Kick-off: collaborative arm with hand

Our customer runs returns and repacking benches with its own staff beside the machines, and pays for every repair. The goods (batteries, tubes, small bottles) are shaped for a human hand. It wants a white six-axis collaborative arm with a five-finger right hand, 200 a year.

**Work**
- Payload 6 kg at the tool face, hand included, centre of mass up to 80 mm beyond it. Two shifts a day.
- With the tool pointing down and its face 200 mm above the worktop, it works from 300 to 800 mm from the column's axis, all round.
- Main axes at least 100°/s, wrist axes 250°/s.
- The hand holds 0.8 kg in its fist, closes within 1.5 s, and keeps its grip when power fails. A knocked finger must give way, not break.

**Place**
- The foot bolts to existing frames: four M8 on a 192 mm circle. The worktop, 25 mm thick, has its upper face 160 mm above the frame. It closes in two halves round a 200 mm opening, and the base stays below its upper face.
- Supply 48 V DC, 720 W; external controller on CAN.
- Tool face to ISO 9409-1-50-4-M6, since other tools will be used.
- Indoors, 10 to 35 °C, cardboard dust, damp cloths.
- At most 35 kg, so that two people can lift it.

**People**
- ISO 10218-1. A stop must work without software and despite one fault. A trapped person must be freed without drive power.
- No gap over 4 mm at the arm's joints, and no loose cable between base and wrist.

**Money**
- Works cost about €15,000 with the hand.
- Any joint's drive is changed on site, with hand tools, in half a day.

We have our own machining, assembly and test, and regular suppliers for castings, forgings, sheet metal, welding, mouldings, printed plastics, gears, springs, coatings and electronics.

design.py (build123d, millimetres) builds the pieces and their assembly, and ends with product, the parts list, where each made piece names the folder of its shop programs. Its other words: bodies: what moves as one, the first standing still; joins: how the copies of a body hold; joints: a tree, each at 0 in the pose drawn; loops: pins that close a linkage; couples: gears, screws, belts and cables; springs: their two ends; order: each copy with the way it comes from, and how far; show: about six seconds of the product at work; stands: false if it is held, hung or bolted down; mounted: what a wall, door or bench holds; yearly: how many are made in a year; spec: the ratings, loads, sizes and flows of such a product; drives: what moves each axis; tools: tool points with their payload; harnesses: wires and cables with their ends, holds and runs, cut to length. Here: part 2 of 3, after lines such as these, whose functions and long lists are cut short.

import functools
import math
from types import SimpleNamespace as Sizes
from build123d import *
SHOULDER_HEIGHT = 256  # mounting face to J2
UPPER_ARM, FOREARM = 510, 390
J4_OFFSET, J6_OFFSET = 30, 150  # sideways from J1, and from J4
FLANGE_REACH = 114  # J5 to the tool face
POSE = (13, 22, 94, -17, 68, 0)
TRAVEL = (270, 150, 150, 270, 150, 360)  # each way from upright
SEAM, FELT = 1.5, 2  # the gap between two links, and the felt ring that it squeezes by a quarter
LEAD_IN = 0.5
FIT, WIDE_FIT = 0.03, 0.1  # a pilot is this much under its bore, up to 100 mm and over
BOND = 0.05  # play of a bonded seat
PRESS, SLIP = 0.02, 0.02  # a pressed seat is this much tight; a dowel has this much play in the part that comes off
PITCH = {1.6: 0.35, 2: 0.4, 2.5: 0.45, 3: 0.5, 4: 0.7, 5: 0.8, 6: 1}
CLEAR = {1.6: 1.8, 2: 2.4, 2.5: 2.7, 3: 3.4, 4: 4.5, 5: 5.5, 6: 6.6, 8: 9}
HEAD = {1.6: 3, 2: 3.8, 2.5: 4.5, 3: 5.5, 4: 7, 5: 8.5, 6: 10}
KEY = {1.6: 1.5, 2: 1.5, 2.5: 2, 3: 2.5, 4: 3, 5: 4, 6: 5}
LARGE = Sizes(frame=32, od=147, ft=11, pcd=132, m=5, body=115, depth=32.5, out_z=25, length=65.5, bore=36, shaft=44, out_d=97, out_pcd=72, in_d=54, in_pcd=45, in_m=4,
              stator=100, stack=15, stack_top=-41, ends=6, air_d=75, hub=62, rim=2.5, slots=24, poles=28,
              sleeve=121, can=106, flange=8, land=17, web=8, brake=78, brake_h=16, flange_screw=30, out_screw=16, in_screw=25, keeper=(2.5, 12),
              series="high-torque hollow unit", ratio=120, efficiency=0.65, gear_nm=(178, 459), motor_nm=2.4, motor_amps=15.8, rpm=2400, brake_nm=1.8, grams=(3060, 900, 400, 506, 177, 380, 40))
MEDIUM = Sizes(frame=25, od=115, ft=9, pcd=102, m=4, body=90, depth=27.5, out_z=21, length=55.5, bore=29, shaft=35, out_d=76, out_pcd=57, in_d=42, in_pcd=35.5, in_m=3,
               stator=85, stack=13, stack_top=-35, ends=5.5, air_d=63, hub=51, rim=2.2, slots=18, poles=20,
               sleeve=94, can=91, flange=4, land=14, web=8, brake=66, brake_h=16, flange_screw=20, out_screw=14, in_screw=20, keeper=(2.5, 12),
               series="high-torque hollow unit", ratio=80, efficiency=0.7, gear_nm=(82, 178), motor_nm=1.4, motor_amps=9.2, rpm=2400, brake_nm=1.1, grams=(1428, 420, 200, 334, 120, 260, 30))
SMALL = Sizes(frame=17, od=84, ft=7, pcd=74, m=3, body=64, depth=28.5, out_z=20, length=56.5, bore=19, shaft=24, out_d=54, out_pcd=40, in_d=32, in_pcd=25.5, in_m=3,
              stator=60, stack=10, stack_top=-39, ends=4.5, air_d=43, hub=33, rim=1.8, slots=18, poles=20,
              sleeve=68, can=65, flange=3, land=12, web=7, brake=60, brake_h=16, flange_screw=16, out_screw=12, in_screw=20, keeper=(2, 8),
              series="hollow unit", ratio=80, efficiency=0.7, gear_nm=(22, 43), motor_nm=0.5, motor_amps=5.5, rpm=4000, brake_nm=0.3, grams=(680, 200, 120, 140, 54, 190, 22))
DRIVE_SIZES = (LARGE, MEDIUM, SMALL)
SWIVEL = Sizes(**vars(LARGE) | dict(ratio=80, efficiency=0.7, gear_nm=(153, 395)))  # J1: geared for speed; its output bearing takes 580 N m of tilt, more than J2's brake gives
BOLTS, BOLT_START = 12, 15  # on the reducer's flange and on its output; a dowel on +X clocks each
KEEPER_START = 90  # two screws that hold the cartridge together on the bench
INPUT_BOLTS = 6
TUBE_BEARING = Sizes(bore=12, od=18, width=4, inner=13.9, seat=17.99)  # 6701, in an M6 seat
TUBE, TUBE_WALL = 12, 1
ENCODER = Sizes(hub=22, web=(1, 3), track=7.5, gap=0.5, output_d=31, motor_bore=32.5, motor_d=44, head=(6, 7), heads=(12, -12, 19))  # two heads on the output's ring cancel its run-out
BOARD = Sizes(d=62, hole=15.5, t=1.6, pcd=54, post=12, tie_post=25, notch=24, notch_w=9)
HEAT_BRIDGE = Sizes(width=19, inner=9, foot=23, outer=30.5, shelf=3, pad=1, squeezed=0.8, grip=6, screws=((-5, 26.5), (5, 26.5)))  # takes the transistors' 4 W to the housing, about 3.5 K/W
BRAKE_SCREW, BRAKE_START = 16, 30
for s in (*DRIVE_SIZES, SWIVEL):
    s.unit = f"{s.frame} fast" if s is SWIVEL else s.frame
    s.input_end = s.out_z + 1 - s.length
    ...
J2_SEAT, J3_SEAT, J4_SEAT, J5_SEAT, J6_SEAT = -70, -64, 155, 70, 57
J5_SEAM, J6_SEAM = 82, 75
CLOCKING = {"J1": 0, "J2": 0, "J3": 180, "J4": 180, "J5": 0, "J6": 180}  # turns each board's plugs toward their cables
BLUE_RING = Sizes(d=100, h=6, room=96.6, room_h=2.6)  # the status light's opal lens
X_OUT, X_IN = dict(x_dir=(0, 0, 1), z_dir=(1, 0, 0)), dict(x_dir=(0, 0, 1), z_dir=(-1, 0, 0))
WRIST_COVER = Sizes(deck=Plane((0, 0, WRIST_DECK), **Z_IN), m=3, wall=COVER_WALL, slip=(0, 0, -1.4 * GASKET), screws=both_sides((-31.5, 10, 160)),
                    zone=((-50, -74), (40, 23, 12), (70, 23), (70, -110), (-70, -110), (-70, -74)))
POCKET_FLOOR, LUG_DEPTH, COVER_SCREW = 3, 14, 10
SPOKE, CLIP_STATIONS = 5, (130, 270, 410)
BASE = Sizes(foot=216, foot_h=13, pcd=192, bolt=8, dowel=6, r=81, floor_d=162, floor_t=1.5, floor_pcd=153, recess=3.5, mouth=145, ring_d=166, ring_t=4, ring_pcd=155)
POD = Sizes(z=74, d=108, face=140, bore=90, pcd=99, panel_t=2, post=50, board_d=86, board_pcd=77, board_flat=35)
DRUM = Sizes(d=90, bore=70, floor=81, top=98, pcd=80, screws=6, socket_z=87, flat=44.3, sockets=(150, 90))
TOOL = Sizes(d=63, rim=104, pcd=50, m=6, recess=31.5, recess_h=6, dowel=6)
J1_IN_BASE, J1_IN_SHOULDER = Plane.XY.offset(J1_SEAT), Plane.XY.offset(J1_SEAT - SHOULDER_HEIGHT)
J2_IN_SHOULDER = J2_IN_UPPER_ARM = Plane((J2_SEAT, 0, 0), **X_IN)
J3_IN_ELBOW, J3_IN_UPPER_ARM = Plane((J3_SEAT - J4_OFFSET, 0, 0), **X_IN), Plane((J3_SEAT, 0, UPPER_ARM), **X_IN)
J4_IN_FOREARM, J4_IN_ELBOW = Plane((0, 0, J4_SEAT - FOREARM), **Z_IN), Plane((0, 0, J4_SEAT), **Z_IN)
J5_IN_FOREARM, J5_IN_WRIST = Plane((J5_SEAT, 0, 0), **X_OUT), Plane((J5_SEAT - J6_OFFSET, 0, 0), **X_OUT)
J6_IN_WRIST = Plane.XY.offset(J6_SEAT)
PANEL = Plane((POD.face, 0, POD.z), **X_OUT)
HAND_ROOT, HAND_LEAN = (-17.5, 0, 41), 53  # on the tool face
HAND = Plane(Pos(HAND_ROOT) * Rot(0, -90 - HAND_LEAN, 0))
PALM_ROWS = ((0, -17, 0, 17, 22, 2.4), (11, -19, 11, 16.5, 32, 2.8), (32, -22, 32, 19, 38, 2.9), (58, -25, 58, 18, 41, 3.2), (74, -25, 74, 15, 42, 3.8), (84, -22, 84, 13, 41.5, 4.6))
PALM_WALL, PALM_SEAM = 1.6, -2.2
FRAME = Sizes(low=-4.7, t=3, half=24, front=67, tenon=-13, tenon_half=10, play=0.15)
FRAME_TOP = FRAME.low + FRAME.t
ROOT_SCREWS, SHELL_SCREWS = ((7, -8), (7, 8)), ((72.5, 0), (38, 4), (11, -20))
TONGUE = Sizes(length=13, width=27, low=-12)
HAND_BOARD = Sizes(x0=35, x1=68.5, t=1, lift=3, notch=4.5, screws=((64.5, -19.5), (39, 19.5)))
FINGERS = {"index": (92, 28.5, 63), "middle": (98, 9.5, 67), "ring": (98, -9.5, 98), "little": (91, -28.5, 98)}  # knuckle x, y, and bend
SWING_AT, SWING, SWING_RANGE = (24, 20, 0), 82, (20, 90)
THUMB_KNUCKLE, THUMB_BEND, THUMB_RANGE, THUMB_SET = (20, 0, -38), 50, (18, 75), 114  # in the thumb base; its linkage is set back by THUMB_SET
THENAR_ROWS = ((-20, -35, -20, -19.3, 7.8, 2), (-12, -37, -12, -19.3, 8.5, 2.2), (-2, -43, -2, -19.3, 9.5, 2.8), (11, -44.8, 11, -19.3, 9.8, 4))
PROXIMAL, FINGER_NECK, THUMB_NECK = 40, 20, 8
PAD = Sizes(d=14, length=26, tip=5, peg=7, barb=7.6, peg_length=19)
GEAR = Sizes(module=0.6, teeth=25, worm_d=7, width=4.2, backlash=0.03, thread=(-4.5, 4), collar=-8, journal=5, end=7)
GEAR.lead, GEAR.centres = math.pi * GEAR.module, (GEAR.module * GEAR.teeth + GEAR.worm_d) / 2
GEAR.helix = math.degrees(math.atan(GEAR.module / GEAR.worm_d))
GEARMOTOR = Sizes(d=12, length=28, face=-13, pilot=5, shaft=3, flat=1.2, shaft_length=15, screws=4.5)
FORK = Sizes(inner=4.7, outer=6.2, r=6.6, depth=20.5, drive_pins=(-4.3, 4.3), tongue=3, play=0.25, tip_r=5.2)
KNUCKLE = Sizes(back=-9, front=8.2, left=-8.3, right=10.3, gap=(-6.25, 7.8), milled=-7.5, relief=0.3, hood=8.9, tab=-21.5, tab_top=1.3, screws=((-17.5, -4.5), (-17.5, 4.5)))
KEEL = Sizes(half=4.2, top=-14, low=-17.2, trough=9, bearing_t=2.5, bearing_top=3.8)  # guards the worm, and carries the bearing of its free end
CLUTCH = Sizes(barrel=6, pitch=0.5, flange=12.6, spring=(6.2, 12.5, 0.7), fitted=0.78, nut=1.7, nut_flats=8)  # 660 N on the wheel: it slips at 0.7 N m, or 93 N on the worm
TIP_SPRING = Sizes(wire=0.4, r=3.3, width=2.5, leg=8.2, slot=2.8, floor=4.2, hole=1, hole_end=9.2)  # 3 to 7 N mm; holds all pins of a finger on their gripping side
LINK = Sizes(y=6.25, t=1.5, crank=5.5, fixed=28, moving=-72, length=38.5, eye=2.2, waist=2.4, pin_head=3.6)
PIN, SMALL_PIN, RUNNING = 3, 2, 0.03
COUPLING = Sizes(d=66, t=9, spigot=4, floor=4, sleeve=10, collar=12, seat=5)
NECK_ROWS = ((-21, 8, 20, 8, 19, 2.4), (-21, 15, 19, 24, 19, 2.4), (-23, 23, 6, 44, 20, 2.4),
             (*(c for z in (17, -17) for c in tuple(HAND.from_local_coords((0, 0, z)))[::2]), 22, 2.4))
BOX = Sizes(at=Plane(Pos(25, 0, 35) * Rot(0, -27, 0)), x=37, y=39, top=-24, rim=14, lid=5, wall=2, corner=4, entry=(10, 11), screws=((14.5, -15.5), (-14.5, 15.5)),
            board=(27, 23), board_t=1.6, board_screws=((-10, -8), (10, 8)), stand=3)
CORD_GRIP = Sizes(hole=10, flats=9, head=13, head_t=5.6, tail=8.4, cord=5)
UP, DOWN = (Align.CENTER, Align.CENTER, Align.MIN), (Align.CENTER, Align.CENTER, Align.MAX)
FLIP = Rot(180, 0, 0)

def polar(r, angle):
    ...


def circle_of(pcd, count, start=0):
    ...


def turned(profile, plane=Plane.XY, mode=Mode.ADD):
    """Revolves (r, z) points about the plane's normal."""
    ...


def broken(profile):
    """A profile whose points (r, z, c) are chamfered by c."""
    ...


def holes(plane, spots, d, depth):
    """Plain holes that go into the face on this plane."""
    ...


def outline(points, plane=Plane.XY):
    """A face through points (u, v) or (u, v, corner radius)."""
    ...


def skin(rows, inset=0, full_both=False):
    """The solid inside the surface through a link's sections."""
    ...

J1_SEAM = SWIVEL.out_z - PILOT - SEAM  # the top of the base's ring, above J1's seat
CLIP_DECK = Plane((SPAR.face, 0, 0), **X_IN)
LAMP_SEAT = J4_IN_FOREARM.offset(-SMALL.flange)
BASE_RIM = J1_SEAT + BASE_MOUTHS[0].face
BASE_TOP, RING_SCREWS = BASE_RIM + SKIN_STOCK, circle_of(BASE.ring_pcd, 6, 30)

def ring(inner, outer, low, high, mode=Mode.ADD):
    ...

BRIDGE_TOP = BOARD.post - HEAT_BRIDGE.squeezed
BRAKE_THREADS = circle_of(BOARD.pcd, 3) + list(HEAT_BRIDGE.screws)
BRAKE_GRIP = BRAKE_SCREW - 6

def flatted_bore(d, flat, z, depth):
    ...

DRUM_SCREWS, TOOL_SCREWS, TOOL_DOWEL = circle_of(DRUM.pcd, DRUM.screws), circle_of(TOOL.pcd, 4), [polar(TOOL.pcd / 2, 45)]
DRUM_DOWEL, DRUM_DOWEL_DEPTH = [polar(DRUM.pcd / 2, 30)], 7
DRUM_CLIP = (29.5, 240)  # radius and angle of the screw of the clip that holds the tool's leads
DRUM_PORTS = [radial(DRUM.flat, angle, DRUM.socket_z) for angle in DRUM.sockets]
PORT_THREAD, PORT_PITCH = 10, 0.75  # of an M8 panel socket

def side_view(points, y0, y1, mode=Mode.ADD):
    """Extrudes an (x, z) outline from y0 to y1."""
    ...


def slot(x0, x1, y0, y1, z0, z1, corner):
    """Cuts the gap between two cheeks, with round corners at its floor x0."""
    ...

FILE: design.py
def pin_holes(bores, origin=Location()):
    """Holes (x, z, diameter, from y, to y) along Y."""
    for x, z, d, y0, y1 in bores:
        holes(Plane(origin * Plane.XZ.offset(-y0).location), [(x, z)], d, y1 - y0)


def knuckle_bores(set_back=0):
    return [(0, 0, PIN - PRESS, KNUCKLE.left, KNUCKLE.right), (*polar(LINK.crank, LINK.fixed + set_back), SMALL_PIN - PRESS, KNUCKLE.gap[1], KNUCKLE.right)]


FORK_BORES = [(0, 0, PIN + RUNNING, -FORK.outer, LINK.y + LINK.t), *((x, 0, SMALL_PIN - PRESS, -FORK.outer, -FORK.inner) for x in FORK.drive_pins)]
PROXIMAL_BORES = [*FORK_BORES, (PROXIMAL, 0, PIN + RUNNING, -FORK.tongue, FORK.tongue)]
LEG_Y, LEG_Z = (TIP_SPRING.slot - TIP_SPRING.hole) / 2, TIP_SPRING.r - (TIP_SPRING.hole - TIP_SPRING.wire) / 2
PROXIMAL_LEG, DISTAL_LEG = Plane((PROXIMAL - TIP_SPRING.floor, -LEG_Y, LEG_Z), **X_OUT), Plane((FORK.tip_r + 0.5, LEG_Y, LEG_Z), **X_IN)
DISTAL_BORES = [(0, 0, PIN - PRESS, -FORK.outer, FORK.outer), (*polar(LINK.crank, LINK.moving), SMALL_PIN - PRESS, FORK.tongue, FORK.outer)]
WORM_AXIS = Plane((0, 0, -GEAR.centres), **X_OUT)
MOTOR_SCREWS = [(0, GEARMOTOR.screws), (0, -GEARMOTOR.screws)]
MOTOR_GRIP = 2
THUMB_IN_BASE, SWING_IN_BASE = Pos(THUMB_KNUCKLE) * FLIP, Rot(0, 0, 90) * Rot(0, 90, 0)
MOTOR_BORE, MOTOR_RECESS = GEARMOTOR.d + 0.5, (3, 6.3)


def motor_plate(origin=Location()):
    """The face under the heads of a gear motor's screws."""
    return Plane(origin * WORM_AXIS.offset(GEARMOTOR.face + MOTOR_GRIP).location)


def motor_recess(plate):
    u, v = MOTOR_RECESS
    extrude(outline([(u, v, 1), (-u, v, 1), (-u, -v, 1), (u, -v, 1)], plate), amount=3, dir=plate.z_dir, mode=Mode.SUBTRACT)


def motor_holes(plate):
    holes(plate, [(0, 0)], GEARMOTOR.pilot + FIT, MOTOR_GRIP)
    holes(plate, MOTOR_SCREWS, CLEAR[1.6], MOTOR_GRIP)


def link_pin_seat(set_back=0, origin=Location()):
    x, z = polar(LINK.crank, LINK.fixed + set_back)
    return Plane(origin * Plane((x, KNUCKLE.right, z), x_dir=(1, 0, 0), z_dir=(0, 1, 0)).location)


def countersink(plane):
    turned([(0, 0), (LINK.pin_head / 2, 0), (0, -LINK.pin_head / 2)], plane, Mode.SUBTRACT)


def knuckle_gap(stock, floor):
    """The room between a knuckle's cheeks, which are milled round the pin and stand back beside the worm, and the worm's trough."""
    k = KNUCKLE
    with BuildPart() as gap:
        for grow, z0, z1 in ((-stock, k.milled, 10), (k.relief, floor, k.milled)):
            y0, y1 = k.gap[0] - grow, k.gap[1] + grow
            extrude(outline([(k.back, y0, 1), (60, y0), (60, y1), (k.back, y1, 1)], Plane.XY.offset(z0)), amount=z1 - z0, dir=(0, 0, 1))
        side_view([(k.back, KEEL.low), (GEAR.end, KEEL.low), (GEAR.end, KEEL.top), (k.back, KEEL.top)], -KEEL.half, KEEL.half, Mode.SUBTRACT)
        with Locations(WORM_AXIS.offset(k.back)):
            Cylinder(KEEL.trough / 2, 60 - k.back, align=UP)
    return gap.part


def knuckle_casting(stock=0):
    k, low = KNUCKLE, KEEL.low
    with BuildPart() as part:
        side_view([(GEARMOTOR.face, low), (k.back, low), (k.back + 3, KEEL.top), (k.front, KEEL.top, 4), (k.front, 7.5, 7.5), (GEARMOTOR.face, 7.5)], k.left, k.right)
        with BuildSketch(Plane.YZ):
            add(outline([(k.left, low, 4), (k.right, low, 4), (k.right, 10), (k.left, 10)]))
        extrude(amount=20, both=True, mode=Mode.INTERSECT)
        side_view([(k.back, low), (GEAR.end, low), (GEAR.end, KEEL.top), (k.back, KEEL.top)], -KEEL.half, KEEL.half)
        add(knuckle_gap(stock, low - 1), mode=Mode.SUBTRACT)
        side_view([(k.tab, FRAME_TOP), (GEARMOTOR.face, FRAME_TOP), (GEARMOTOR.face, k.tab_top), (k.tab, k.tab_top)], -7.5, 7.5)
        motor_recess(motor_plate())
    return part.part


def make_knuckle():
    with BuildPart() as part:
        add(knuckle_casting())
        pin_holes(knuckle_bores())
        countersink(link_pin_seat())
        holes(Plane.XY.offset(KNUCKLE.tab_top), KNUCKLE.screws, CLEAR[2], KNUCKLE.tab_top - FRAME_TOP)
        motor_holes(motor_plate())
    return part.part


def proximal_casting(stock=0):
    f = FORK
    with BuildPart() as part:
        with BuildSketch(Plane.XZ):
            Circle(f.r)
            with Locations((PROXIMAL, 0)):
                Circle(f.tip_r)
            Polygon((0, -5.6), (PROXIMAL, -4.8), (PROXIMAL, 4.8), (0, 5.6), align=None)
        extrude(amount=f.outer + stock, both=True)
        with BuildPart(mode=Mode.INTERSECT):  # the shank is waisted and rounded between the fork and the tongue
            for x, width, height, corner in ((-8, 13.4, 15, 1), (8, 13.4, 15, 1), (22, 12.6, 10.2, 1.5), (29, 10.5, 9.6, 4), (34, 10.5, 12, 3), (48, 10.5, 12, 1)):
                with BuildSketch(Plane.YZ.offset(x)):
                    RectangleRounded(width, height, corner)
            loft(ruled=True)
        pin_holes([(0, 0, 2 * f.depth, -f.inner, f.inner), (PROXIMAL, 0, 20, f.tongue, f.outer), (PROXIMAL, 0, 20, -f.outer, -f.tongue)])
    return part.part


def make_proximal():
    with BuildPart() as part:
        add(proximal_casting())
        pin_holes(PROXIMAL_BORES)
        with Locations((PROXIMAL - TIP_SPRING.floor, 0, 0)):
            Box(12, TIP_SPRING.slot, 12, align=(Align.MIN, Align.CENTER, Align.CENTER), mode=Mode.SUBTRACT)
        holes(PROXIMAL_LEG, [(0, 0)], TIP_SPRING.hole, TIP_SPRING.hole_end - TIP_SPRING.floor)
    return part.part


def peg_profile(start):
    r, barb, end = PAD.peg / 2, PAD.barb / 2, start + PAD.peg_length
    return [(0, start), (r, start), (r, start + 5), (barb, start + 5.6), (r - 1, end), (0, end)]


def distal_casting(neck):
    f, along = FORK, Plane((0, 0, 0), **X_OUT)
    with BuildPart() as part:
        with BuildSketch(Plane.XZ):
            Circle(f.tip_r)
            SlotCenterPoint(polar(LINK.crank / 2, LINK.moving), (0, 0), 5.6)
        extrude(amount=f.outer, both=True)
        for x, width, height, corner in ((1, 2 * f.outer - 0.2, 9.6, 1.5), (neck, PAD.d - 0.6, PAD.d - 0.6, 6.4)):
            with BuildSketch(Plane.YZ.offset(x)):
                RectangleRounded(width, height, corner)
        loft()
        turned(peg_profile(neck), along)
        slot(f.tip_r + 0.5, -10, -f.tongue - f.play, f.tongue + f.play, -10, 10, 0.7)
    return part.part


def make_distal(neck=FINGER_NECK):
    with BuildPart() as part:
        add(distal_casting(neck))
        pin_holes(DISTAL_BORES)
        holes(DISTAL_LEG, [(0, 0)], TIP_SPRING.hole, TIP_SPRING.hole_end - DISTAL_LEG.origin.X)
    return part.part


def make_thumb_distal():
    return make_distal(THUMB_NECK)


def pad_body():
    with BuildPart() as body:
        with BuildSketch(Plane.XZ):
            with BuildLine():
                Spline((PAD.d / 2 - 0.2, 0), (PAD.d / 2, 6), (PAD.tip, PAD.length - PAD.tip), (0, PAD.length), tangents=((0, 1), (-1, 0)))
                Polyline((0, PAD.length), (0, 0), (PAD.d / 2 - 0.2, 0))
            make_face()
        revolve(axis=Axis.Z)
    return body.part


def make_finger_pad():
    with BuildPart() as part:
        add(pad_body())
        turned(peg_profile(0), mode=Mode.SUBTRACT)
    return part.part


def make_finger_link():
    with BuildPart() as part:
        with BuildSketch():
            Rectangle(LINK.length, LINK.waist, align=(Align.MIN, Align.CENTER))
            with Locations((0, 0), (LINK.length, 0)):
                Circle(LINK.eye)
                Circle((SMALL_PIN + RUNNING) / 2, mode=Mode.SUBTRACT)
        extrude(amount=LINK.t)
    return part.part


FLANK = math.tan(math.radians(20))
WORM_TIP, WORM_ROOT = GEAR.worm_d / 2 + GEAR.module, GEAR.worm_d / 2 - 1.25 * GEAR.module
WORM_FLOOR = GEAR.lead / 2 - 2.5 * GEAR.module * FLANK
WORM_BORE, WORM_FLAT = GEARMOTOR.shaft + FIT, GEARMOTOR.flat + FIT / 2
WORM_PROFILE = [(0, GEAR.collar), (WORM_ROOT - 0.1, GEAR.collar), (WORM_ROOT - 0.1, GEAR.thread[0]), (WORM_TIP, GEAR.thread[0]),
                (WORM_TIP, GEAR.thread[1]), (GEAR.journal / 2, GEAR.thread[1]), (GEAR.journal / 2, GEAR.end), (0, GEAR.end)]


def make_worm():
    """One right-hand start; the groove crosses +X at Z = 0."""
    mouth = WORM_FLOOR / 2 + (WORM_TIP + 0.2 - WORM_ROOT) * FLANK
    section = outline([(WORM_ROOT, -WORM_FLOOR / 2), (WORM_TIP + 0.2, -mouth), (WORM_TIP + 0.2, mouth), (WORM_ROOT, WORM_FLOOR / 2)], Plane.XZ)
    groove = Solid.sweep(section, Edge.make_helix(GEAR.lead, GEAR.lead, WORM_ROOT), is_frenet=True)
    with BuildPart() as part:
        turned(WORM_PROFILE, Plane.XY.rotated((0, 0, 100)))
        for turn in range(-3, 3):
            add(groove.moved(Pos(0, 0, turn * GEAR.lead)), mode=Mode.SUBTRACT)
        flatted_bore(WORM_BORE, WORM_FLAT, GEAR.end, GEAR.end - GEAR.collar)
    return part.part


def make_worm_bearing():
    """The worm lines it up while its bond in the keel's trough cures; the teeth press it into that trough."""
    with BuildPart() as part:
        with BuildSketch():
            Circle(KEEL.trough / 2 - BOND)
            with Locations((KEEL.bearing_top, 0)):
                Rectangle(10, 2 * KEEL.half, align=(Align.MAX, Align.CENTER), mode=Mode.INTERSECT)
            Circle((GEAR.journal + RUNNING) / 2, mode=Mode.SUBTRACT)
        extrude(amount=KEEL.bearing_t)
    return part.part


def make_worm_wheel():
    """Right-hand helical involute teeth; one stands on +X at mid width."""
    pitch_r = GEAR.module * GEAR.teeth / 2
    base, root, tip = pitch_r * math.cos(math.atan(FLANK)), pitch_r - 1.25 * GEAR.module, pitch_r + GEAR.module
    involute = lambda r: math.degrees(math.tan(math.acos(base / r)) - math.acos(base / r))
    half = math.degrees((GEAR.lead / 2 - GEAR.backlash) / 2 / pitch_r) + involute(pitch_r)
    twist = math.degrees(GEAR.width * math.tan(math.radians(GEAR.helix)) / pitch_r)
    with BuildPart() as part:
        with BuildSketch(Plane.XY.offset(-GEAR.width / 2), mode=Mode.PRIVATE) as teeth:
            with BuildLine():
                for k in range(GEAR.teeth):
                    middle = k * 360 / GEAR.teeth - twist / 2
                    for side in (-1, 1):
                        Line(polar(root, middle + side * half), polar(base, middle + side * half))
                        ThreePointArc(*(polar(r, middle + side * (half - involute(r))) for r in (base, pitch_r, tip)))
                    Line(*(polar(tip, middle + side * (half - involute(tip))) for side in (-1, 1)))
                    Line(polar(root, middle + half), polar(root, middle + 360 / GEAR.teeth - half))
            make_face()
        add(Solid.extrude_linear_with_rotation(teeth.sketch.face(), (0, 0, 0), (0, 0, GEAR.width), twist))
        holes(Plane.XY.offset(GEAR.width), [(0, 0)], CLUTCH.barrel + SLIP, 2 * GEAR.width)
    return part.part


HUB_END = FORK.inner - 0.1


def make_clutch_hub():
    """Pinned to the finger. The wheel turns on its barrel, and drives it by friction alone."""
    with BuildPart() as part:
        ring(PIN + RUNNING, CLUTCH.flange, -HUB_END, -GEAR.width / 2)
        turned(broken([((PIN + RUNNING) / 2, -HUB_END), (CLUTCH.barrel / 2, -HUB_END), (CLUTCH.barrel / 2, HUB_END, 0.3), ((PIN + RUNNING) / 2, HUB_END)]))
        holes(Plane.XY, [(x, 0) for x in FORK.drive_pins], SMALL_PIN + SLIP, HUB_END)
    return part.part


def thumb_base_casting(stock=0):
    """Swings about X; it houses the motor that bends the thumb, and carries the thumb's knuckle. A boss fills the place that a finger's link takes."""
    k, (x, _, z) = KNUCKLE, THUMB_KNUCKLE
    with BuildPart() as part:
        with BuildSketch(Plane.YZ):
            Circle(FORK.r)
            Rectangle(10, 23, align=(Align.CENTER, Align.MAX))
        extrude(amount=FORK.outer - 0.1, both=True)
        with Locations(Plane.YZ.offset(FORK.outer + stock)):
            Cylinder(FORK.r, FORK.outer + LINK.y + LINK.t + 2 * stock, align=DOWN)
        pin_holes([(0, 0, 2 * FORK.depth + 8, -FORK.inner, FORK.inner)], SWING_IN_BASE)
        add(skin(THENAR_ROWS, 0, True))
        side_view([(x + GEARMOTOR.face, z - 7), (x + 8.5, z - 7, 6), (x + 8.5, z + 13), (x + GEAR.end, z - KEEL.low), (x + GEARMOTOR.face, z - KEEL.low)],
                  -k.right, -k.left)
        add(THUMB_IN_BASE * knuckle_gap(stock, KEEL.top), mode=Mode.SUBTRACT)
        holes(motor_plate(THUMB_IN_BASE).offset(-MOTOR_GRIP), [(0, 0)], MOTOR_BORE, GEARMOTOR.length)
        motor_recess(motor_plate(THUMB_IN_BASE))
    return part.part


def make_thumb_base():
    with BuildPart() as part:
        add(thumb_base_casting())
        pin_holes(FORK_BORES, SWING_IN_BASE)
        pin_holes(knuckle_bores(THUMB_SET), THUMB_IN_BASE)
        countersink(link_pin_seat(THUMB_SET, THUMB_IN_BASE))
        motor_holes(motor_plate(THUMB_IN_BASE))
    return part.part


KNUCKLES = {name: Pos(x, y, 0) for name, (x, y, _) in FINGERS.items()} | {"thumb swing": Pos(SWING_AT) * Rot(0, 0, 90)}
FRAME_THREADS = [tuple((at * Pos(spot)).position)[:2] for at in KNUCKLES.values() for spot in KNUCKLE.screws] + list(HAND_BOARD.screws)


def make_palm_frame():
    """Its tenon goes into the coupling, and the knuckles' backs butt against its edges"""
    with BuildPart() as part:
        with BuildSketch(Plane.XY.offset(FRAME.low)):
            add(outline([(0.5, -17), (7, -FRAME.half), (FRAME.front + 1, -FRAME.half), (FRAME.front + 1, FRAME.half), (HAND_BOARD.x0 - 1, FRAME.half),
                         (HAND_BOARD.x0 - 1, SWING_AT[1] + GEARMOTOR.face), (TONGUE.length, SWING_AT[1] + GEARMOTOR.face), (TONGUE.length, 14), (0.5, 14),
                         (0.5, FRAME.tenon_half), (FRAME.tenon, FRAME.tenon_half, 2), (FRAME.tenon, -FRAME.tenon_half, 2), (0.5, -FRAME.tenon_half)]))
            for x, y, _ in FINGERS.values():
                with Locations((FRAME.front, y * 0.94)):
                    Rectangle(x + GEARMOTOR.face - FRAME.front, 19 if abs(y) > 10 else 18, align=(Align.MIN, Align.CENTER))
        extrude(amount=FRAME.t)
        for spots, d in ((FRAME_THREADS, 2), (ROOT_SCREWS, 3.2), (SHELL_SCREWS, 2.6)):
            holes(Plane.XY.offset(FRAME_TOP), spots, d, FRAME.t)
    return part.part


def hand_shell(keep, boss_end):
    """One half of the palm's skin, with bosses that reach to the frame."""
    way, (x, y, _) = 1 if keep == Keep.TOP else -1, SWING_AT
    with BuildPart() as part:
        add(skin(PALM_ROWS, 0, True))
        with BuildPart(mode=Mode.SUBTRACT):
            add(skin(PALM_ROWS, PALM_WALL, True))
            holes(Plane.XY.offset(boss_end + 15 + 15 * way), SHELL_SCREWS, 6.4, 30)
        split(bisect_by=Plane.XY.offset(PALM_SEAM), keep=keep)
        for knuckle_x, knuckle_y, _ in FINGERS.values():  # the knuckles stand in the front edge
            side_view([(knuckle_x + GEARMOTOR.face - 0.5, -30), (110, -30), (110, 30), (knuckle_x + GEARMOTOR.face - 0.5, 30)],
                      knuckle_y + KNUCKLE.left - 0.5 - 9 * (knuckle_y < -10), knuckle_y + KNUCKLE.right + 0.5 + 9 * (knuckle_y > 10), Mode.SUBTRACT)
        side_view([(-1, -30), (x + 7, -30), (x + 7, 3), (x - 7, 3), (x - 7, PALM_SEAM), (-1, PALM_SEAM)], y - 4, 50, Mode.SUBTRACT)  # the thumb base swings here
        side_view([(-1, -30), (x + 29, -30), (x + 29, -16.5), (x + 12, -15), (x + 7, -12), (5, -12), (-1, -9)], y - 11, 50, Mode.SUBTRACT)
        with BuildPart(mode=Mode.SUBTRACT):
            turned([(10, -21), (40, -21), (40, 29), (22, 29), (18.5, 25.5), (15, 12)], Plane(SWING_AT, **X_OUT))
            side_view([(0, -30), (60, -30), (60, 1), (0, 1)], y, 60, Mode.INTERSECT)
    return part.part


def make_hand_back():
    with BuildPart() as part:
        add(hand_shell(Keep.TOP, FRAME_TOP))
        with BuildPart(mode=Mode.PRIVATE) as ridge:  # runs out over a knuckle and hoods its wheel
            side_view([(-26, KNUCKLE.hood), (0, KNUCKLE.hood), (0, 5.6), (10.4, 5.6), (6, 11, 6), (-16, 13.4, 20), (-26, 10.5)], -7.4, 8.6)
            pin_holes([(0, 0, 2 * KNUCKLE.hood + 0.2, -10, 10)])
            with BuildSketch(Plane.YZ):
                add(outline([(-7, 0), (8.2, 0), (8.2, 14, 5), (-7, 14, 5)]))
            extrude(amount=30, both=True, mode=Mode.INTERSECT)
        with Locations(*(KNUCKLES[name] for name in FINGERS)):
            add(ridge.part)
        holes(Plane.XY.offset(FRAME_TOP + 7), SHELL_SCREWS, 1.7, 7)
    return part.part


SHELL_GRIP = 2


def make_hand_palm():
    with BuildPart() as part:
        add(hand_shell(Keep.BOTTOM, FRAME.low))
        holes(Plane.XY.offset(FRAME.low), SHELL_SCREWS, 2.5, 25)
        holes(Plane.XY.offset(FRAME.low - SHELL_GRIP), SHELL_SCREWS, 4.6, 25)
    return part.part


def make_hand_board():
    b = HAND_BOARD
    with BuildPart() as part:
        with BuildSketch():
            with Locations(((b.x0 + b.x1) / 2, 0)):
                RectangleRounded(b.x1 - b.x0, 2 * FRAME.half, 2)
            SlotCenterPoint((b.x0 - 3, SHELL_SCREWS[1][1]), SHELL_SCREWS[1], 2 * b.notch, mode=Mode.SUBTRACT)
        extrude(amount=b.t)
        holes(Plane.XY.offset(b.t), b.screws, 2.2, b.t)
    return part.part


NECK_WAY = (0, -7, 5)  # where the supply wires enter the hand
COUPLING_SCREWS = [(x, y) for x, y in TOOL_SCREWS if x > HAND_ROOT[0]]  # the three that a key reaches beside the hand, which comes off whole


def flatted_round(d, flats):
    return Face(Wire.make_circle(d / 2)) & Face.make_rect(2 * d, flats)


def make_coupling():
    """Disc for the tool face, angled neck with tongue and mortise for the palm frame, and the converter's box."""
    b, inside = BOX, BOX.at.offset(BOX.top + BOX.wall)
    with BuildPart() as part:
        turned(broken([(0, -COUPLING.spigot), (TOOL.recess / 2 - 0.1, -COUPLING.spigot, LEAD_IN), (TOOL.recess / 2 - 0.1, 0), (COUPLING.d / 2, 0), (COUPLING.d / 2, COUPLING.t, 1), (0, COUPLING.t)]))
        add(skin(NECK_ROWS, 0, True))
        with Locations(HAND.location * Pos(-2, 0, FRAME.low)):
            Box(TONGUE.length + 2, TONGUE.width, FRAME.low - TONGUE.low, align=(Align.MIN, Align.CENTER, Align.MAX))
        with Locations(HAND.location * Pos(1, 0, FRAME.low)):
            Box(2 - FRAME.tenon, 2 * FRAME.tenon_half + 4 * FRAME.play, FRAME.t + 2 * FRAME.play, align=(Align.MAX, Align.CENTER, Align.MIN), mode=Mode.SUBTRACT)
        with BuildSketch(b.at.offset(b.top)):
            RectangleRounded(b.x, b.y, b.corner)
        extrude(amount=b.rim - b.top)
        with BuildSketch(inside):
            RectangleRounded(b.x - 2 * b.wall, b.y - 2 * b.wall, b.corner - b.wall)
            with Locations(*b.screws):
                Circle(3, mode=Mode.SUBTRACT)
        extrude(amount=b.rim - b.top, mode=Mode.SUBTRACT)
        with Locations(b.at.offset(b.rim)):  # the lid's room
            Box(b.x + 0.6, b.y + 0.6, 20, align=UP, mode=Mode.SUBTRACT)
        holes(b.at.offset(b.rim), b.screws, 1.7, 8)
        extrude(inside * Pos(b.entry) * flatted_round(CORD_GRIP.hole, CORD_GRIP.flats), amount=b.wall, dir=-inside.z_dir, mode=Mode.SUBTRACT)
        holes(Plane(HAND.location * Plane(NECK_WAY, **X_OUT).location), [(0, 0)], 9, 30)
        holes(Plane(HAND.location * Pos(NECK_WAY) * Pos(-25, 0, 1) * Rot(0, 25, 0)), [(0, 0)], 10, 20)
        holes(Plane.XY.offset(60), COUPLING_SCREWS, COUPLING.collar + 0.5, 60 - COUPLING.floor)
        holes(Plane.XY.offset(COUPLING.floor), COUPLING_SCREWS, COUPLING.sleeve + BOND, COUPLING.floor)
        holes(HAND.offset(FRAME.low), ROOT_SCREWS, 2.3, FRAME.low - TONGUE.low)
        holes(Plane.XY.offset(5), TOOL_DOWEL, TOOL.dowel + 0.2, 5)
    return part.part


LID_GRIP = 3


def make_box_lid():
    b = BOX
    with BuildPart() as part:
        with BuildSketch():
            RectangleRounded(b.x, b.y, b.corner)
        extrude(amount=b.lid)
        chamfer(part.edges().group_by(Axis.Z)[-1], 1)
        with Locations(*b.board_screws):
            Cylinder(2.6, b.stand, align=DOWN)
        holes(Plane.XY.offset(3), b.board_screws, 1.7, 3 + b.stand)
        holes(Plane.XY.offset(b.lid), b.screws, 2.5, b.lid)
        holes(Plane.XY.offset(b.lid), b.screws, 4.6, b.lid - LID_GRIP)
    return part.part


def make_converter_board():
    with BuildPart() as part:
        with BuildSketch():
            RectangleRounded(*BOX.board, 2)
        extrude(amount=BOX.board_t)
        holes(Plane.XY.offset(BOX.board_t), [(x, -y) for x, y in BOX.board_screws], 2.4, BOX.board_t)
    return part.part


def make_gear_motor():
    g = GEARMOTOR
    with BuildPart() as part:
        ring(0, g.d, -g.length, 0)
        ring(0, g.pilot, 0, 1.5)
        holes(Plane.XY.offset(2), [(0, 0)], g.shaft + RUNNING, 8)
        holes(Plane.XY, MOTOR_SCREWS, 1.6, 3)
    return part.part


def make_gear_motor_shaft():
    with BuildPart() as part:
        turned(broken([(0, -5.9), (GEARMOTOR.shaft / 2, -5.9), (GEARMOTOR.shaft / 2, GEARMOTOR.shaft_length, 0.3), (0, GEARMOTOR.shaft_length)]))
        with Locations((GEARMOTOR.flat, 0, 4)):
            Box(1, GEARMOTOR.shaft, GEARMOTOR.shaft_length, align=(Align.MIN, Align.CENTER, Align.MIN), mode=Mode.SUBTRACT)
    return part.part


# ---- Standard parts

def hexagon(across, low, high, mode=Mode.ADD, start=0):
    extrude(outline(circle_of(across / math.cos(math.pi / 6), 6, start), Plane.XY.offset(low)), amount=high - low, dir=(0, 0, 1), mode=mode)


def make_cap_screw(m, length):
    with BuildPart() as part:
        turned(broken([(0, -length), (m / 2, -length, 0.12 * m), (m / 2, 0), (HEAD[m] / 2, 0), (HEAD[m] / 2, m, 0.1 * m), (0, m)]))
        hexagon(KEY[m], 0.45 * m, m, Mode.SUBTRACT)
    return part.part


def make_button_screw():
    with BuildPart() as part:
        turned([(0, -8), (1.5, -8), (1.5, 0), (2.85, 0), (2.6, 0.7), (1.3, 1.65), (0, 1.65)])
        hexagon(2, 0.6, 1.65, Mode.SUBTRACT)
    return part.part


def make_tapping_screw(d, length, head):
    with BuildPart() as part:
        turned(broken([(0, -length), (0.1 * d, -length), (d / 2, 0.8 * d - length), (d / 2, 0), (head / 2, 0), (head / 2, 0.8 * d, 0.3 * d), (0, 0.8 * d)]))
        with Locations(*(Pos(0, 0, 0.8 * d) * Rot(0, 0, a) for a in (0, 90))):
            Box(d, 0.2 * d, 0.8 * d, mode=Mode.SUBTRACT)
    return part.part


def make_pin(d, length):
    with BuildPart() as part:
        turned(broken([(0, 0), (d / 2, 0, d / 10), (d / 2, length, d / 10), (0, length)]))
    return part.part


def make_link_stud():
    with BuildPart() as part:
        turned([(0, -4), (SMALL_PIN / 2, -4), (SMALL_PIN / 2, 0), (1.75, 0), (1.5, 0.7), (0.7, 1.2), (0, 1.2)])
    return part.part


def make_link_pin():
    r, head, length = SMALL_PIN / 2, LINK.pin_head / 2, 4
    with BuildPart() as part:
        turned(broken([(0, -length), (r, -length, 0.1), (r, r - head), (head, 0), (0, 0)]))
    return part.part


def make_disc_spring():
    bore, outside, t = CLUTCH.spring
    with BuildPart() as part:
        turned([(outside / 2, 0), (outside / 2, t), (bore / 2, CLUTCH.fitted), (bore / 2, CLUTCH.fitted - t)])
    return part.part


def make_clutch_nut():
    with BuildPart() as part:
        hexagon(CLUTCH.nut_flats, 0, CLUTCH.nut)
        Hole(CLUTCH.barrel / 2)
    return part.part


def make_tip_spring(bend):
    """About the fingertip's pin, as it sits at this bend of the knuckle."""
    t = TIP_SPRING
    with BuildPart() as part:
        turned([(t.r + u * (t.wire / 2 + 0.02), v * (t.width / 2 + 0.02)) for u, v in ((-1, -1), (1, -1), (1, 1), (-1, 1))], Plane.XZ)
        with Locations(Plane((0, -LEG_Y, t.r), **X_IN), Rot(0, tip_bend(bend), 0) * Plane((0, LEG_Y, t.r), **X_OUT).location):
            Cylinder(t.wire / 2, t.leg, align=UP)
    return part.part


def make_standoff(m, length, stud):
    """Hexagon standoff; without a stud it is tapped at both ends."""
    with BuildPart() as part:
        hexagon(m + 2.5, 0, length)
        holes(Plane.XY.offset(length), [(0, 0)], m, 7)
        if stud:
            ring(0, m, -stud, 0)
        else:
            holes(Plane.XY.offset(7), [(0, 0)], m, 7)
    return part.part


def make_tie_post():
    """Round where the wires lie on it."""
    with BuildPart() as part:
        hexagon(5, 0, 5)
        turned(broken([(0, -6), (1.25, -6), (1.25, 0), (2.4, 0), (2.4, BOARD.tie_post, 0.5), (0, BOARD.tie_post)]))
    return part.part


def make_spacer(bore, outside, length):
    with BuildPart() as part:
        ring(bore, outside, 0, length)
    return part.part


def make_limiter_sleeve():
    """Takes the screw's preload; its collar holds the nylon down."""
    with BuildPart() as part:
        ring(6.4, COUPLING.sleeve, 0, COUPLING.seat)
        ring(6.4, COUPLING.collar, COUPLING.floor, COUPLING.seat)
    return part.part


def make_socket(thread, flange, front, tail, mouth):
    with BuildPart() as part:
        turned(broken([(0, -tail), (thread / 2, -tail), (thread / 2, 0), (flange / 2, 0), (flange / 2, front, 0.4), (mouth / 2, front), (mouth / 2, front - 7), (0, front - 7)]))
    return part.part


def make_button_body():
    with BuildPart() as part:
        turned(broken([(0, -22), (8, -22), (8, 0), (9, 0), (9, 2, 0.5), (6, 2), (6, -5), (0, -5)]))
    return part.part


BUTTON_STROKE = 2


def make_button_cap():
    with BuildPart() as part:
        turned(broken([(0, BUTTON_STROKE - 5), (5.95, BUTTON_STROKE - 5), (5.95, 2, 0.3), (0, 2)]))
    return part.part


def make_socket_nut():
    with BuildPart() as part:
        hexagon(19, 0, 3)
        ring(0, 16, 0, 3, Mode.SUBTRACT)
    return part.part


def make_port_cap():
    with BuildPart() as part:
        turned(broken([(0, -7), (PORT_THREAD / 2, -7), (PORT_THREAD / 2, 0), (6.2, 0), (6.2, 2, 0.5), (4.4, 2), (4.4, 0.8), (3.2, 0.8), (3.2, 2.4, 0.5), (0, 2.4)]))
        hexagon(3, 0.4, 2.4, Mode.SUBTRACT)
    return part.part


PLUG_LENGTH = 32


def make_plug_nut():
    with BuildPart() as part:
        turned(broken([(3, -6), (4, -6), (4, 0), (5.5, 0), (5.5, 9, 0.5), (3, 9)]))
    return part.part


def make_plug():
    with BuildPart() as part:
        turned([(0, -6), (3, -6), (3, 9), (5.2, 9), (5.2, 22), (3.4, PLUG_LENGTH), (0, PLUG_LENGTH)])
    return part.part


def make_cord_grip():
    g, behind = CORD_GRIP, BOX.wall + 0.1
    with BuildPart() as part:
        turned([(0, 0), (g.hole / 2 - 0.1, 0), (g.hole / 2 - 0.1, behind), (g.hole / 2 + 0.5, behind), (g.hole / 2 - 0.9, g.tail), (0, g.tail)])
        Box(2 * g.hole, g.flats - 0.2, 3 * g.tail, mode=Mode.INTERSECT)
        extrude(flatted_round(g.head, g.flats + 2.4), amount=g.head_t, dir=(0, 0, -1))
        fillet(part.faces().sort_by(Axis.Z)[0].edges(), 0.8)
        Hole(g.cord / 2)
    return part.part


CLIP, LEAD_CLIP = Sizes(d=5, t=1.2, reach=10, width=10, m=4), Sizes(d=2.4, t=0.8, reach=4.5, width=6, m=2.5)


def make_cable_clip(c):
    """P-clip, about its screw."""
    r = c.d / 2 + c.t
    with BuildPart() as part:
        with BuildSketch(Plane.YZ):
            with Locations((-c.width / 2, 0)):
                Rectangle(c.reach + c.width / 2, 2 * c.t, align=(Align.MIN, Align.MIN))
            with Locations((c.reach, r)):
                Circle(r)
                Circle(c.d / 2, mode=Mode.SUBTRACT)
        extrude(amount=c.width / 2, both=True)
        Hole(CLEAR[c.m] / 2)
    return part.part


# ---- Where each copy stands, on which body, and in which order it goes in

PIECES, PLACES, BODIES, ORDER = {}, {}, {"base": []}, []
JOINS, JOINTS, COUPLES, LOOPS, SPRINGS, DRIVES, DRIVE_UNITS, HAND_MOTORS = [], [], [], [], [], [], {}, {}
CAST, BAR, SHEET, STAINLESS = "aluminium A356", "aluminium 6061-T6", "aluminium 5052-H32", "stainless steel 304"  # the foundry delivers its castings heat treated to T6
WHITE_PAINT, WHITE_PLASTIC, BLACK_PLASTIC = "#eceff3 paint", "#eceff3 plastic", "#1b1e24 plastic"


def point(frame, *p):
    return [round(c, 3) for c in (frame * Pos(*p)).position]


def way(frame, *v):
    return [round(c, 6) for c in (frame * Pos(*v)).position - frame.position]


def thread(d, spots, start, end, male=False, pitch=None):
    return [{"male": male, "d": d, "pitch": pitch or PITCH[d], "from": [x, y, start], "to": [x, y, end]} for x, y in spots]


def made(material, finish, *names):
    for name in names:
        PIECES[name] = {"folder": name.lower().replace(" ", "_"), "material": material, "finish": finish}


def bought(name, what, material, finish, grams, threads=None):
    PIECES[name] = {"bought": what, "material": material, "finish": finish, "grams": grams} | ({"threads": threads} if threads else {})


def place(piece, at, body):
    PLACES.setdefault(piece, []).append(at)
    BODIES.setdefault(body, []).append(f"{piece}-{len(PLACES[piece])}")
    return BODIES[body][-1]


def step(steps, names, frame, side=(0, 0, 1), travel=30):
    steps.append({"put": list(names), "from": way(frame, *side), "travel": travel})


def put(steps, piece, at, body, side=(0, 0, 1), travel=30, **joins):
    """Places one copy, which comes from that side of its own frame."""
    name = place(piece, at, body)
    step(steps, [name], at, side, travel)
    JOINS.extend([name, other, how] for how, other in joins.items())
    return name


def fasten(steps, piece, face, spots, body, travel=20):
    names = [place(piece, face * Pos(u, v), body) for u, v, *_ in spots]
    step(steps, names, face, travel=travel)
    return names


def screws(steps, m, length, face, spots, body):
    PIECES[f"Screw M{m}x{length}"] = {"bought": f"ISO4762 M{m}x{length}", "finish": "blackened steel"}
    return fasten(steps, f"Screw M{m}x{length}", face, spots, body, length + 2)


def group(name):
    ORDER.append({"group": name, "steps": []})
    return ORDER[-1]["steps"]


made(CAST, WHITE_PAINT, "Base", "Shoulder", "Upper arm", "Elbow", "Forearm", "Wrist")
made("ABS", WHITE_PLASTIC, "Shoulder cover", "Upper arm cover", "Elbow cover", "Forearm cover", "Wrist cap")
made(BAR, "aluminium", "Tool drum", "Tool flange", "Heat bridge")
made(SHEET, "aluminium", "Base floor", "Connector panel")
made(SHEET, "black anodised aluminium", "Base ring")
made(BAR, "black anodised aluminium", "Palm frame")
made(CAST, "#1b1e24 paint", "Knuckle", "Thumb base", "Proximal", "Distal", "Thumb distal")
made("acrylic", "#9fd4e6 plastic", "Blue ring")
made("FR4", "green plastic", "Drive board", "Stop board", "Lamp board", "Converter board", "Hand board")
made("PA12", BLACK_PLASTIC, "Coupling", "Box lid", "Hand back", "Hand palm")
made("silicone", "black rubber", "Finger pad")
made("silicone", "grey rubber", "Thermal pad")  # ceramic-filled, 5 W/m K
made("acetal (POM)", "white plastic", "Cable guide")
made("aluminium 7075-T6", "aluminium", "Encoder hub")
made(STAINLESS, "stainless steel", "Finger link")
made("stainless steel 303", "stainless steel", "Clutch hub")
made("stainless steel 420", "stainless steel", "Worm")
made("phosphor bronze", "bronze", "Worm wheel", "Worm bearing")
for s in (*DRIVE_SIZES, SWIVEL):
    reducer = f"strain wave reducer, {s.series} {s.frame}, {s.ratio} to 1, {s.gear_nm[0]} N m, bore {s.bore}"
    bought(f"Reducer housing {s.unit}", reducer, "alloy steel", "grey steel", s.grams[0])
    bought(f"Reducer output {s.unit}", reducer, "bearing steel", "bright steel", s.grams[1], thread(s.m, circle_of(s.out_pcd, BOLTS, BOLT_START), s.out_z, s.out_z - s.out_thread))
    bought(f"Wave generator {s.unit}", reducer, "alloy steel", "bright steel", s.grams[2], thread(s.in_m, circle_of(s.in_pcd, INPUT_BOLTS), s.input_end, s.input_end + 2 * s.in_m))
for s in DRIVE_SIZES:
    n, (stator_g, rotor_g, brake_g, disc_g) = s.frame, s.grams[3:]
    motor, brake = f"frameless torque motor {s.stator} x {s.stack}, bore {s.hub}, {s.motor_nm} N m, 48 V", f"slim spring-applied brake {s.brake_nm} N m within 20%, 24 V 7 W, hexagon hub"
    made(BAR, "aluminium", f"Motor housing {n}", f"Tube collar {n}")
    made(STAINLESS, "stainless steel", f"Cable tube {n}")
    made("aluminium 7075-T6", "aluminium", f"Rotor shaft {n}")
    made("felt", "black felt", f"Seam ring {n}")
    bought(f"Stator {n}", motor, "laminated silicon steel, copper", "copper", stator_g)
    bought(f"Rotor {n}", motor, "steel ring with neodymium magnets", "nickel", rotor_g)
    bought(f"Brake {n}", brake, "steel", "zinc steel", brake_g, thread(2.5, BRAKE_THREADS, s.brake_end, s.brake_end + 8))
    bought(f"Brake disc {n}", brake, "steel, friction lining", "blackened steel", disc_g)
AXIS = [(0, 0)]
bought("Motor code ring", f"two-track multipole encoder ring {ENCODER.motor_d} x {ENCODER.motor_bore}, axial", "steel, ferrite", "blackened steel", 20)
bought("Output code ring", f"two-track multipole encoder ring {ENCODER.output_d} x {TUBE}, axial", "steel, ferrite", "blackened steel", 12)
bought("Read head", "solder-on read head for two-track multipole rings, absolute, 19 bits, 3.3 V", "epoxy", "black plastic", 0.3)

for name, grams in (("Tube bearing inner ring", 1.1), ("Tube bearing outer ring", 2)):
    bought(name, "ball bearing 6701-ZZ, 12 x 18 x 4", "bearing steel", "bright steel", grams)
bought("Board standoff", f"male-female hexagon standoff M2.5 x {BOARD.post} + 6, 5 across flats, brass", "brass", "brass", 2.1, thread(2.5, AXIS, 0, -6, True) + thread(2.5, AXIS, BOARD.post, BOARD.post - 7))
bought("Tie post", "round pillar M2.5 x 25 + 6 with hexagon foot, brass", "brass", "brass", 4.2, thread(2.5, AXIS, 0, -6, True))
bought("Panel standoff", "hexagon standoff M3 x 50, 5.5 across flats, brass", "brass", "brass", 10, thread(3, AXIS, 0, 7) + thread(3, AXIS, POD.post, POD.post - 7))
BASE_SOCKETS = {"Supply socket": "M12 T power, 4 male pins, 63 V, 12 A a pin", "Bus socket": "M12 A, 5 pins, 60 V, 4 A", "Stop socket": "M12 B, 5 pins, 60 V, 4 A"}
for name, kind in BASE_SOCKETS.items():
    bought(name, f"panel socket with leads, {kind}", "brass, nickel plated", "nickel", 18, thread(16, AXIS, 0, -14, True, 1.5))
BUTTON = "flush push button 16 mm with leads, momentary, 1 NO, 36 V, 5 A"
bought("Release button", BUTTON, "brass, nickel plated", "nickel", 14, thread(16, AXIS, 0, -14, True, 1.5))
bought("Release button cap", BUTTON, "brass, nickel plated", "nickel", 3)
bought("Socket nut", "panel nut M16 x 1.5", "brass, nickel plated", "nickel", 3, thread(16, AXIS, 0, 3, pitch=1.5))
bought("Tool socket", "screw-in socket with leads, M8 A, 4 pins, 30 V, 3 A", "brass, nickel plated", "nickel", 6,
       thread(PORT_THREAD, AXIS, 0, -12, True, PORT_PITCH) + thread(8, AXIS, 3, -4, pitch=1))
bought("Port cap", "blanking screw plug M10 x 0.75 with seal", "brass, nickel plated", "nickel", 5, thread(PORT_THREAD, AXIS, 0, -7, True, PORT_PITCH))
PLUG = "moulded cable plug M8 A, 4 pins, straight, 30 V, 3 A"
bought("Plug nut", PLUG, "brass, nickel plated", "nickel", 5, thread(8, AXIS, 0, -6, True, 1))
bought("Plug", PLUG, "TPU", "black plastic", 4)
bought("Cord grip", "snap-in cord grip for a 5 mm cord, cut-out 10 x 9, holds 80 N", "PA6", "black plastic", 0.95)
for name, c, grams in (("Cable clip", CLIP, 0.6), ("Lead clip", LEAD_CLIP, 0.1)):
    bought(name, f"moulded cable clamp for a {c.d} mm bundle, M{c.m}", "PA6", "black plastic", grams)
bought("Board spacer", "spacer sleeve 2.2 x 4 x 3", "brass", "brass", 0.2)
bought("Limiter sleeve", "flanged compression limiter 6.4 x 10 x 5, collar 12", "steel", "blackened steel", 2.1)
bought("Link stud", "round-head pin 2 x 4, grooved at its tip", "steel", "zinc steel", 0.2)
bought("Link pin", "countersunk-head pin 2 x 4, grooved under its head", "steel", "zinc steel", 0.12)
bought("Disc spring", "disc spring DIN 2093 A 12.5, 12.5 x 6.2 x 0.7, free height 1.0", "spring steel", "blackened steel", 0.5)
bought("Clutch nut", "thin nut M6 x 0.5, 8 across flats", "steel", "blackened steel", 0.4, thread(CLUTCH.barrel, AXIS, 0, CLUTCH.nut, pitch=CLUTCH.pitch))
HAND_MOTOR = "brushless planetary gear motor 12 mm with angle sensor and thrust bearing for 150 N, 9 V, 0.4 A, 300 rpm, 0.065 N m"
bought("Gear motor", HAND_MOTOR, "steel", "blackened steel", 16, thread(1.6, MOTOR_SCREWS, 0, -3))
bought("Gear motor shaft", HAND_MOTOR, "steel", "bright steel", 1.2)
for name, standard in {"Bearing inner ring": "BEARING 6803", "Bearing outer ring": "BEARING 6803", "Button screw": "ISO7380 M3x8",
                       "Shell screw": "TAPPING 2.2x9.5", "Board screw": "TAPPING 2.2x6.5", "Root screw": "TAPPING 2.9x9.5", "Knuckle pin": "ISO2338 3x18", "Finger pin": "ISO2338 3x12",
                       "Drive pin": "ISO2338 2x4", "Tool dowel": "ISO2338 6x12", **{f"Dowel {s.m}": f"ISO2338 {s.m}x{s.dowel}" for s in DRIVE_SIZES}}.items():
    PIECES[name] = {"bought": standard}
PIECES["Tool screw"] = {"bought": "ISO4762 M6x16", "finish": "blackened steel"}

BASE_AT = Rot(0, 0, 90)
SHOULDER_AT = Rot(0, 0, POSE[0]) * Pos(0, 0, SHOULDER_HEIGHT)
UPPER_ARM_AT = SHOULDER_AT * Rot(POSE[1], 0, 0)
ELBOW_AT = UPPER_ARM_AT * Pos(J4_OFFSET, 0, UPPER_ARM) * Rot(POSE[2], 0, 0)
FOREARM_AT = ELBOW_AT * Rot(0, 0, POSE[3]) * Pos(0, 0, FOREARM)
WRIST_AT = FOREARM_AT * Pos(J6_OFFSET, 0, 0) * Rot(POSE[4], 0, 0)
DRUM_AT = WRIST_AT * Rot(0, 0, POSE[5])
TOOL_AT = DRUM_AT * Pos(0, 0, FLANGE_REACH)
HAND_AT, BOX_AT, PANEL_AT = TOOL_AT * HAND.location, TOOL_AT * BOX.at.location, BASE_AT * PANEL.location
LINKS = ("base", "shoulder", "upper arm", "elbow", "forearm", "wrist", "hand")
BELOW = (0, 0, -1)
for k, (frame, axis) in enumerate(zip((SHOULDER_AT, UPPER_ARM_AT, ELBOW_AT, FOREARM_AT, WRIST_AT, DRUM_AT), ((0, 0, 1), (1, 0, 0), (1, 0, 0), (0, 0, 1), (1, 0, 0), (0, 0, 1)))):
    seat = (J1_IN_SHOULDER, J2_IN_UPPER_ARM, J3_IN_ELBOW, J4_IN_FOREARM, J5_IN_WRIST, J6_IN_WRIST)[k]
    JOINTS.append({"name": f"J{k + 1}", "type": "hinge", "on": LINKS[k], "moves": LINKS[k + 1], "at": point(frame * seat.location, 0, 0, 10), "axis": way(frame, *axis),
                   "range": [-TRAVEL[k] - POSE[k], TRAVEL[k] - POSE[k]]})


def start_group(name, piece, at, body):
    steps, first = group(name), place(piece, at, body)
    steps.append({"put": [first]})
    return steps, first


def build_drive(joint, s, at, body, out_at, out_body):
    """One joint's cartridge, built on the bench round its reducer."""
    n, spin, level = s.frame, f"{joint} rotor", lambda z: at * Pos(0, 0, z)
    posts, board_at, bridge_at = circle_of(BOARD.pcd, 3), level(s.board) * FLIP, level(s.brake_end) * Rot(0, 180, 0)
    steps, housing = start_group(f"{joint} stator", f"Motor housing {n}", at, body)
    stator = put(steps, f"Stator {n}", at, body, travel=70, glue=housing)
    steps, collar = start_group(f"{joint} tube", f"Tube collar {n}", out_at, out_body)
    tube = put(steps, f"Cable tube {n}", out_at, out_body, BELOW, press=collar)
    steps, board = start_group(f"{joint} board", "Drive board", board_at, body)
    JOINS.extend([head, board, "solder"] for head in fasten(steps, "Read head", board_at * FLIP, [(x, 0) for x in ENCODER.heads], body))

    steps = group(f"{joint} drive")
    case, output, generator = place(f"Reducer housing {s.unit}", at, body), place(f"Reducer output {s.unit}", out_at, out_body), place(f"Wave generator {s.unit}", at, spin)
    steps.append({"put": [case, output, generator]})
    put(steps, f"Dowel {s.m}", out_at * Pos(s.out_pcd / 2, 0, s.out_z - s.out_thread), out_body, press=output)
    shaft = put(steps, f"Rotor shaft {n}", at, spin, BELOW)
    screws(steps, s.in_m, s.in_screw, level(s.hub_end) * FLIP, circle_of(s.in_pcd, INPUT_BOLTS), spin)
    rotor = put(steps, f"Rotor {n}", at, spin, BELOW, 70, glue=shaft)
    step(steps, [f"@{joint} stator"], at, BELOW, 100)  # on guide rods through the flanges' holes, which keep it off the magnets until its pilot enters
    screws(steps, *s.keeper, level(s.keeper_grip), circle_of(s.pcd, 2, KEEPER_START), body)
    inner, outer = place("Bearing inner ring", level(s.rear), spin), place("Bearing outer ring", level(s.rear), body)
    step(steps, [inner, outer], at, BELOW)
    brake, disc = place(f"Brake {n}", at, body), place(f"Brake disc {n}", at, spin)
    step(steps, [brake, disc], at, BELOW)
    screws(steps, 3, BRAKE_SCREW, level(s.rear - BRAKE_GRIP) * FLIP, circle_of(s.brake_pcd, 3, -BRAKE_START), body)
    hub = put(steps, "Encoder hub", level(s.brake_end), spin, BELOW, press=shaft)
    put(steps, "Motor code ring", level(s.track), spin, BELOW, glue=hub)
    step(steps, [f"@{joint} tube"], out_at, travel=150)
    steady = Pos(0, 0, s.brake_end - TUBE_BEARING.width)
    tube_inner, tube_outer = place("Tube bearing inner ring", out_at * steady, out_body), place("Tube bearing outer ring", at * steady, spin)
    step(steps, [tube_inner, tube_outer], at, BELOW)
    put(steps, "Output code ring", out_at * Pos(0, 0, s.track), out_body, BELOW, glue=tube)
    put(steps, "Cable guide", out_at * Pos(0, 0, s.tube_end), out_body, BELOW, press=tube)
    bridge = put(steps, "Heat bridge", bridge_at, body)
    screws(steps, 2.5, 12, bridge_at * Pos(0, 0, HEAT_BRIDGE.grip), HEAT_BRIDGE.screws, body)
    put(steps, "Thermal pad", bridge_at * Pos(0, 0, BRIDGE_TOP), body, glue=bridge)
    fasten(steps, "Board standoff", level(s.brake_end) * FLIP, posts, body)
    step(steps, [f"@{joint} board"], board_at)
    ties = fasten(steps, "Tie post", board_at * Pos(0, 0, BOARD.t), posts, body)
    JOINS.extend([[inner, shaft, "press"], [outer, housing, "glue"], [disc, shaft, "glue"], [collar, output, "glue"], [tube_inner, tube, "press"], [tube_outer, hub, "press"]])
    JOINTS.append({"name": spin, "type": "hinge", "on": body, "moves": spin, "at": point(at, 0, 0, s.rear), "axis": way(at, 0, 0, -1 if joint == "J2" else 1)})
    COUPLES.append({"follows": spin, "drive": joint, "ratio": -s.ratio, "between": [generator, output], "unit": True})
    DRIVES.append({"joint": joint, "by": [stator, rotor], "rated": s.rated, "peak": s.peak, "speed": s.rpm * 6 / s.ratio, "brake": True})
    DRIVE_UNITS[joint] = Sizes(s=s, at=at, body=body, out_at=out_at, out_body=out_body, board=board, board_at=board_at, stator=stator, brake=brake, ties=ties)


def mount_drive(steps, joint, link):
    d = DRIVE_UNITS[joint]
    put(steps, f"Dowel {d.s.m}", d.at * Pos(d.s.pcd / 2, 0, -d.s.flange - d.s.dowel_depth), d.body, travel=45, press=link)
    step(steps, [f"@{joint} drive"], d.at, travel=170)
    screws(steps, d.s.m, d.s.flange_screw, d.at * Pos(0, 0, d.s.ft), circle_of(d.s.pcd, BOLTS, BOLT_START), d.body)


def seal(steps, joint, sealed, seam=None, size=None):
    d = DRIVE_UNITS[joint]
    put(steps, f"Seam ring {(size or d.s).frame}", d.at * Pos(0, 0, seam or -d.s.flange), d.body, glue=sealed)


def bolt_output(steps, joint):
    d = DRIVE_UNITS[joint]
    screws(steps, d.s.m, d.s.out_screw, d.out_at * Pos(0, 0, d.s.out_z + d.s.web), circle_of(d.s.out_pcd, BOLTS, BOLT_START), d.out_body)


def close_cover(piece, cover, frame, body, gasket_grams):
    steps, lid = start_group(piece.lower(), piece, frame, body)
    bought(f"{piece} gasket", f"two-part polyurethane gasket foam, {gasket_grams} g dispensed on the {piece.lower()}", "foam", "light grey foam", gasket_grams)
    gasket = place(f"{piece} gasket", frame, body)
    steps.append({"put": [gasket], "in_place": "poured"})
    JOINS.append([gasket, lid, "glue"])
    step(ORDER, [f"@{piece.lower()}"], frame, tuple(cover.deck.z_dir), 130 if cover is WRIST_COVER else 60)
    screws(ORDER, cover.m, COVER_SCREW, frame * cover.deck.offset(POCKET_FLOOR).location, cover.screws, body)


for joint, s, at, body, out_at, out_body in (
        ("J1", SWIVEL, BASE_AT * J1_IN_BASE.location, "base", SHOULDER_AT * J1_IN_SHOULDER.location, "shoulder"),
        ("J2", LARGE, SHOULDER_AT * J2_IN_SHOULDER.location, "shoulder", UPPER_ARM_AT * J2_IN_UPPER_ARM.location, "upper arm"),
        ("J3", MEDIUM, ELBOW_AT * J3_IN_ELBOW.location, "elbow", UPPER_ARM_AT * J3_IN_UPPER_ARM.location, "upper arm"),
        ("J4", SMALL, FOREARM_AT * J4_IN_FOREARM.location, "forearm", ELBOW_AT * J4_IN_ELBOW.location, "elbow"),
        ("J5", SMALL, FOREARM_AT * J5_IN_FOREARM.location, "forearm", WRIST_AT * J5_IN_WRIST.location, "wrist"),
        ("J6", SMALL, WRIST_AT * J6_IN_WRIST.location, "wrist", DRUM_AT * J6_IN_WRIST.location, "hand")):
    build_drive(joint, s, at * Rot(0, 0, CLOCKING[joint]), body, out_at, out_body)

ORDER.append({"put": [place("Base", BASE_AT, "base")]})
mount_drive(ORDER, "J1", "Base-1")
put(ORDER, "Base ring", BASE_AT * Pos(0, 0, BASE_RIM), "base")
fasten(ORDER, "Button screw", BASE_AT * Pos(0, 0, BASE_RIM + BASE.ring_t), RING_SCREWS, "base")
seal(ORDER, "J1", "Base ring-1", J1_SEAM, MEDIUM)
put(ORDER, "Shoulder", SHOULDER_AT, "shoulder", travel=50)
for x, y in circle_of(SWIVEL.out_pcd, BOLTS, BOLT_START):  # they come in through the cover's opening
    at = DRIVE_UNITS["J1"].out_at * Pos(x, y, SWIVEL.out_z + SWIVEL.web)
    ORDER.append({"put": [place(f"Screw M{SWIVEL.m}x{SWIVEL.out_screw}", at, "shoulder")], "path": [way(at, 0, 0, 22), way(at, 20 - x, -y, 0), way(at, 0, 0, 70), way(at, 90, 0, 0)]})
mount_drive(ORDER, "J2", "Shoulder-1")
seal(ORDER, "J2", "Shoulder-1")
put(ORDER, "Upper arm", UPPER_ARM_AT, "upper arm", (-1, 0, 0), 50)
bolt_output(ORDER, "J2")
CLIPS = fasten(ORDER, "Cable clip", UPPER_ARM_AT * CLIP_DECK.location, [(z, 0) for z in CLIP_STATIONS], "upper arm")
screws(ORDER, 4, 8, UPPER_ARM_AT * CLIP_DECK.offset(2 * CLIP.t).location, [(z, 0) for z in CLIP_STATIONS], "upper arm")

# J1's output screws are reached with J2 out, J4's with J3 out, and J5's with J6 out: each comes out after that one neighbour.
steps, forearm = start_group("forearm", "Forearm", FOREARM_AT, "forearm")
LAMP_AT = FOREARM_AT * LAMP_SEAT.location
put(steps, "Lamp board", LAMP_AT, "forearm", glue=forearm)
put(steps, "Blue ring", LAMP_AT, "forearm", glue=forearm)
mount_drive(steps, "J4", forearm)
seal(steps, "J4", "Blue ring-1", BLUE_RING.h - SEAM - SMALL.flange)
put(steps, "Elbow", ELBOW_AT, "elbow", BELOW, 40)
bolt_output(steps, "J4")
mount_drive(steps, "J3", "Elbow-1")
seal(steps, "J3", "Elbow-1")
step(ORDER, ["@forearm"], ELBOW_AT, (1, 0, 0), 50)
bolt_output(ORDER, "J3")
mount_drive(ORDER, "J5", forearm)
seal(ORDER, "J5", forearm, J5_SEAM - J5_SEAT)
put(ORDER, "Wrist", WRIST_AT, "wrist", (1, 0, 0))
bolt_output(ORDER, "J5")
mount_drive(ORDER, "J6", "Wrist-1")
seal(ORDER, "J6", "Wrist-1", J6_SEAM - J6_SEAT)
put(ORDER, "Tool drum", DRUM_AT, "hand")
screws(ORDER, SMALL.m, 10, DRUM_AT * Pos(0, 0, DRUM.floor), circle_of(SMALL.out_pcd, BOLTS, BOLT_START), "hand")
TOOL_CLIP_AT = DRUM_AT * Pos(*polar(*DRUM_CLIP), DRUM.floor) * Rot(0, 0, DRUM_CLIP[1] + 90)
put(ORDER, "Lead clip", TOOL_CLIP_AT, "hand")
screws(ORDER, 2.5, 6, TOOL_CLIP_AT * Pos(0, 0, 2 * LEAD_CLIP.t), AXIS, "hand")
put(ORDER, f"Dowel {SMALL.m}", DRUM_AT * Pos(*DRUM_DOWEL[0], DRUM.top - DRUM_DOWEL_DEPTH), "hand", press="Tool drum-1")
SOCKET_AT = DRUM_AT * DRUM_PORTS[0].location
put(ORDER, "Tool socket", SOCKET_AT, "hand")
put(ORDER, "Port cap", DRUM_AT * DRUM_PORTS[1].location, "hand")
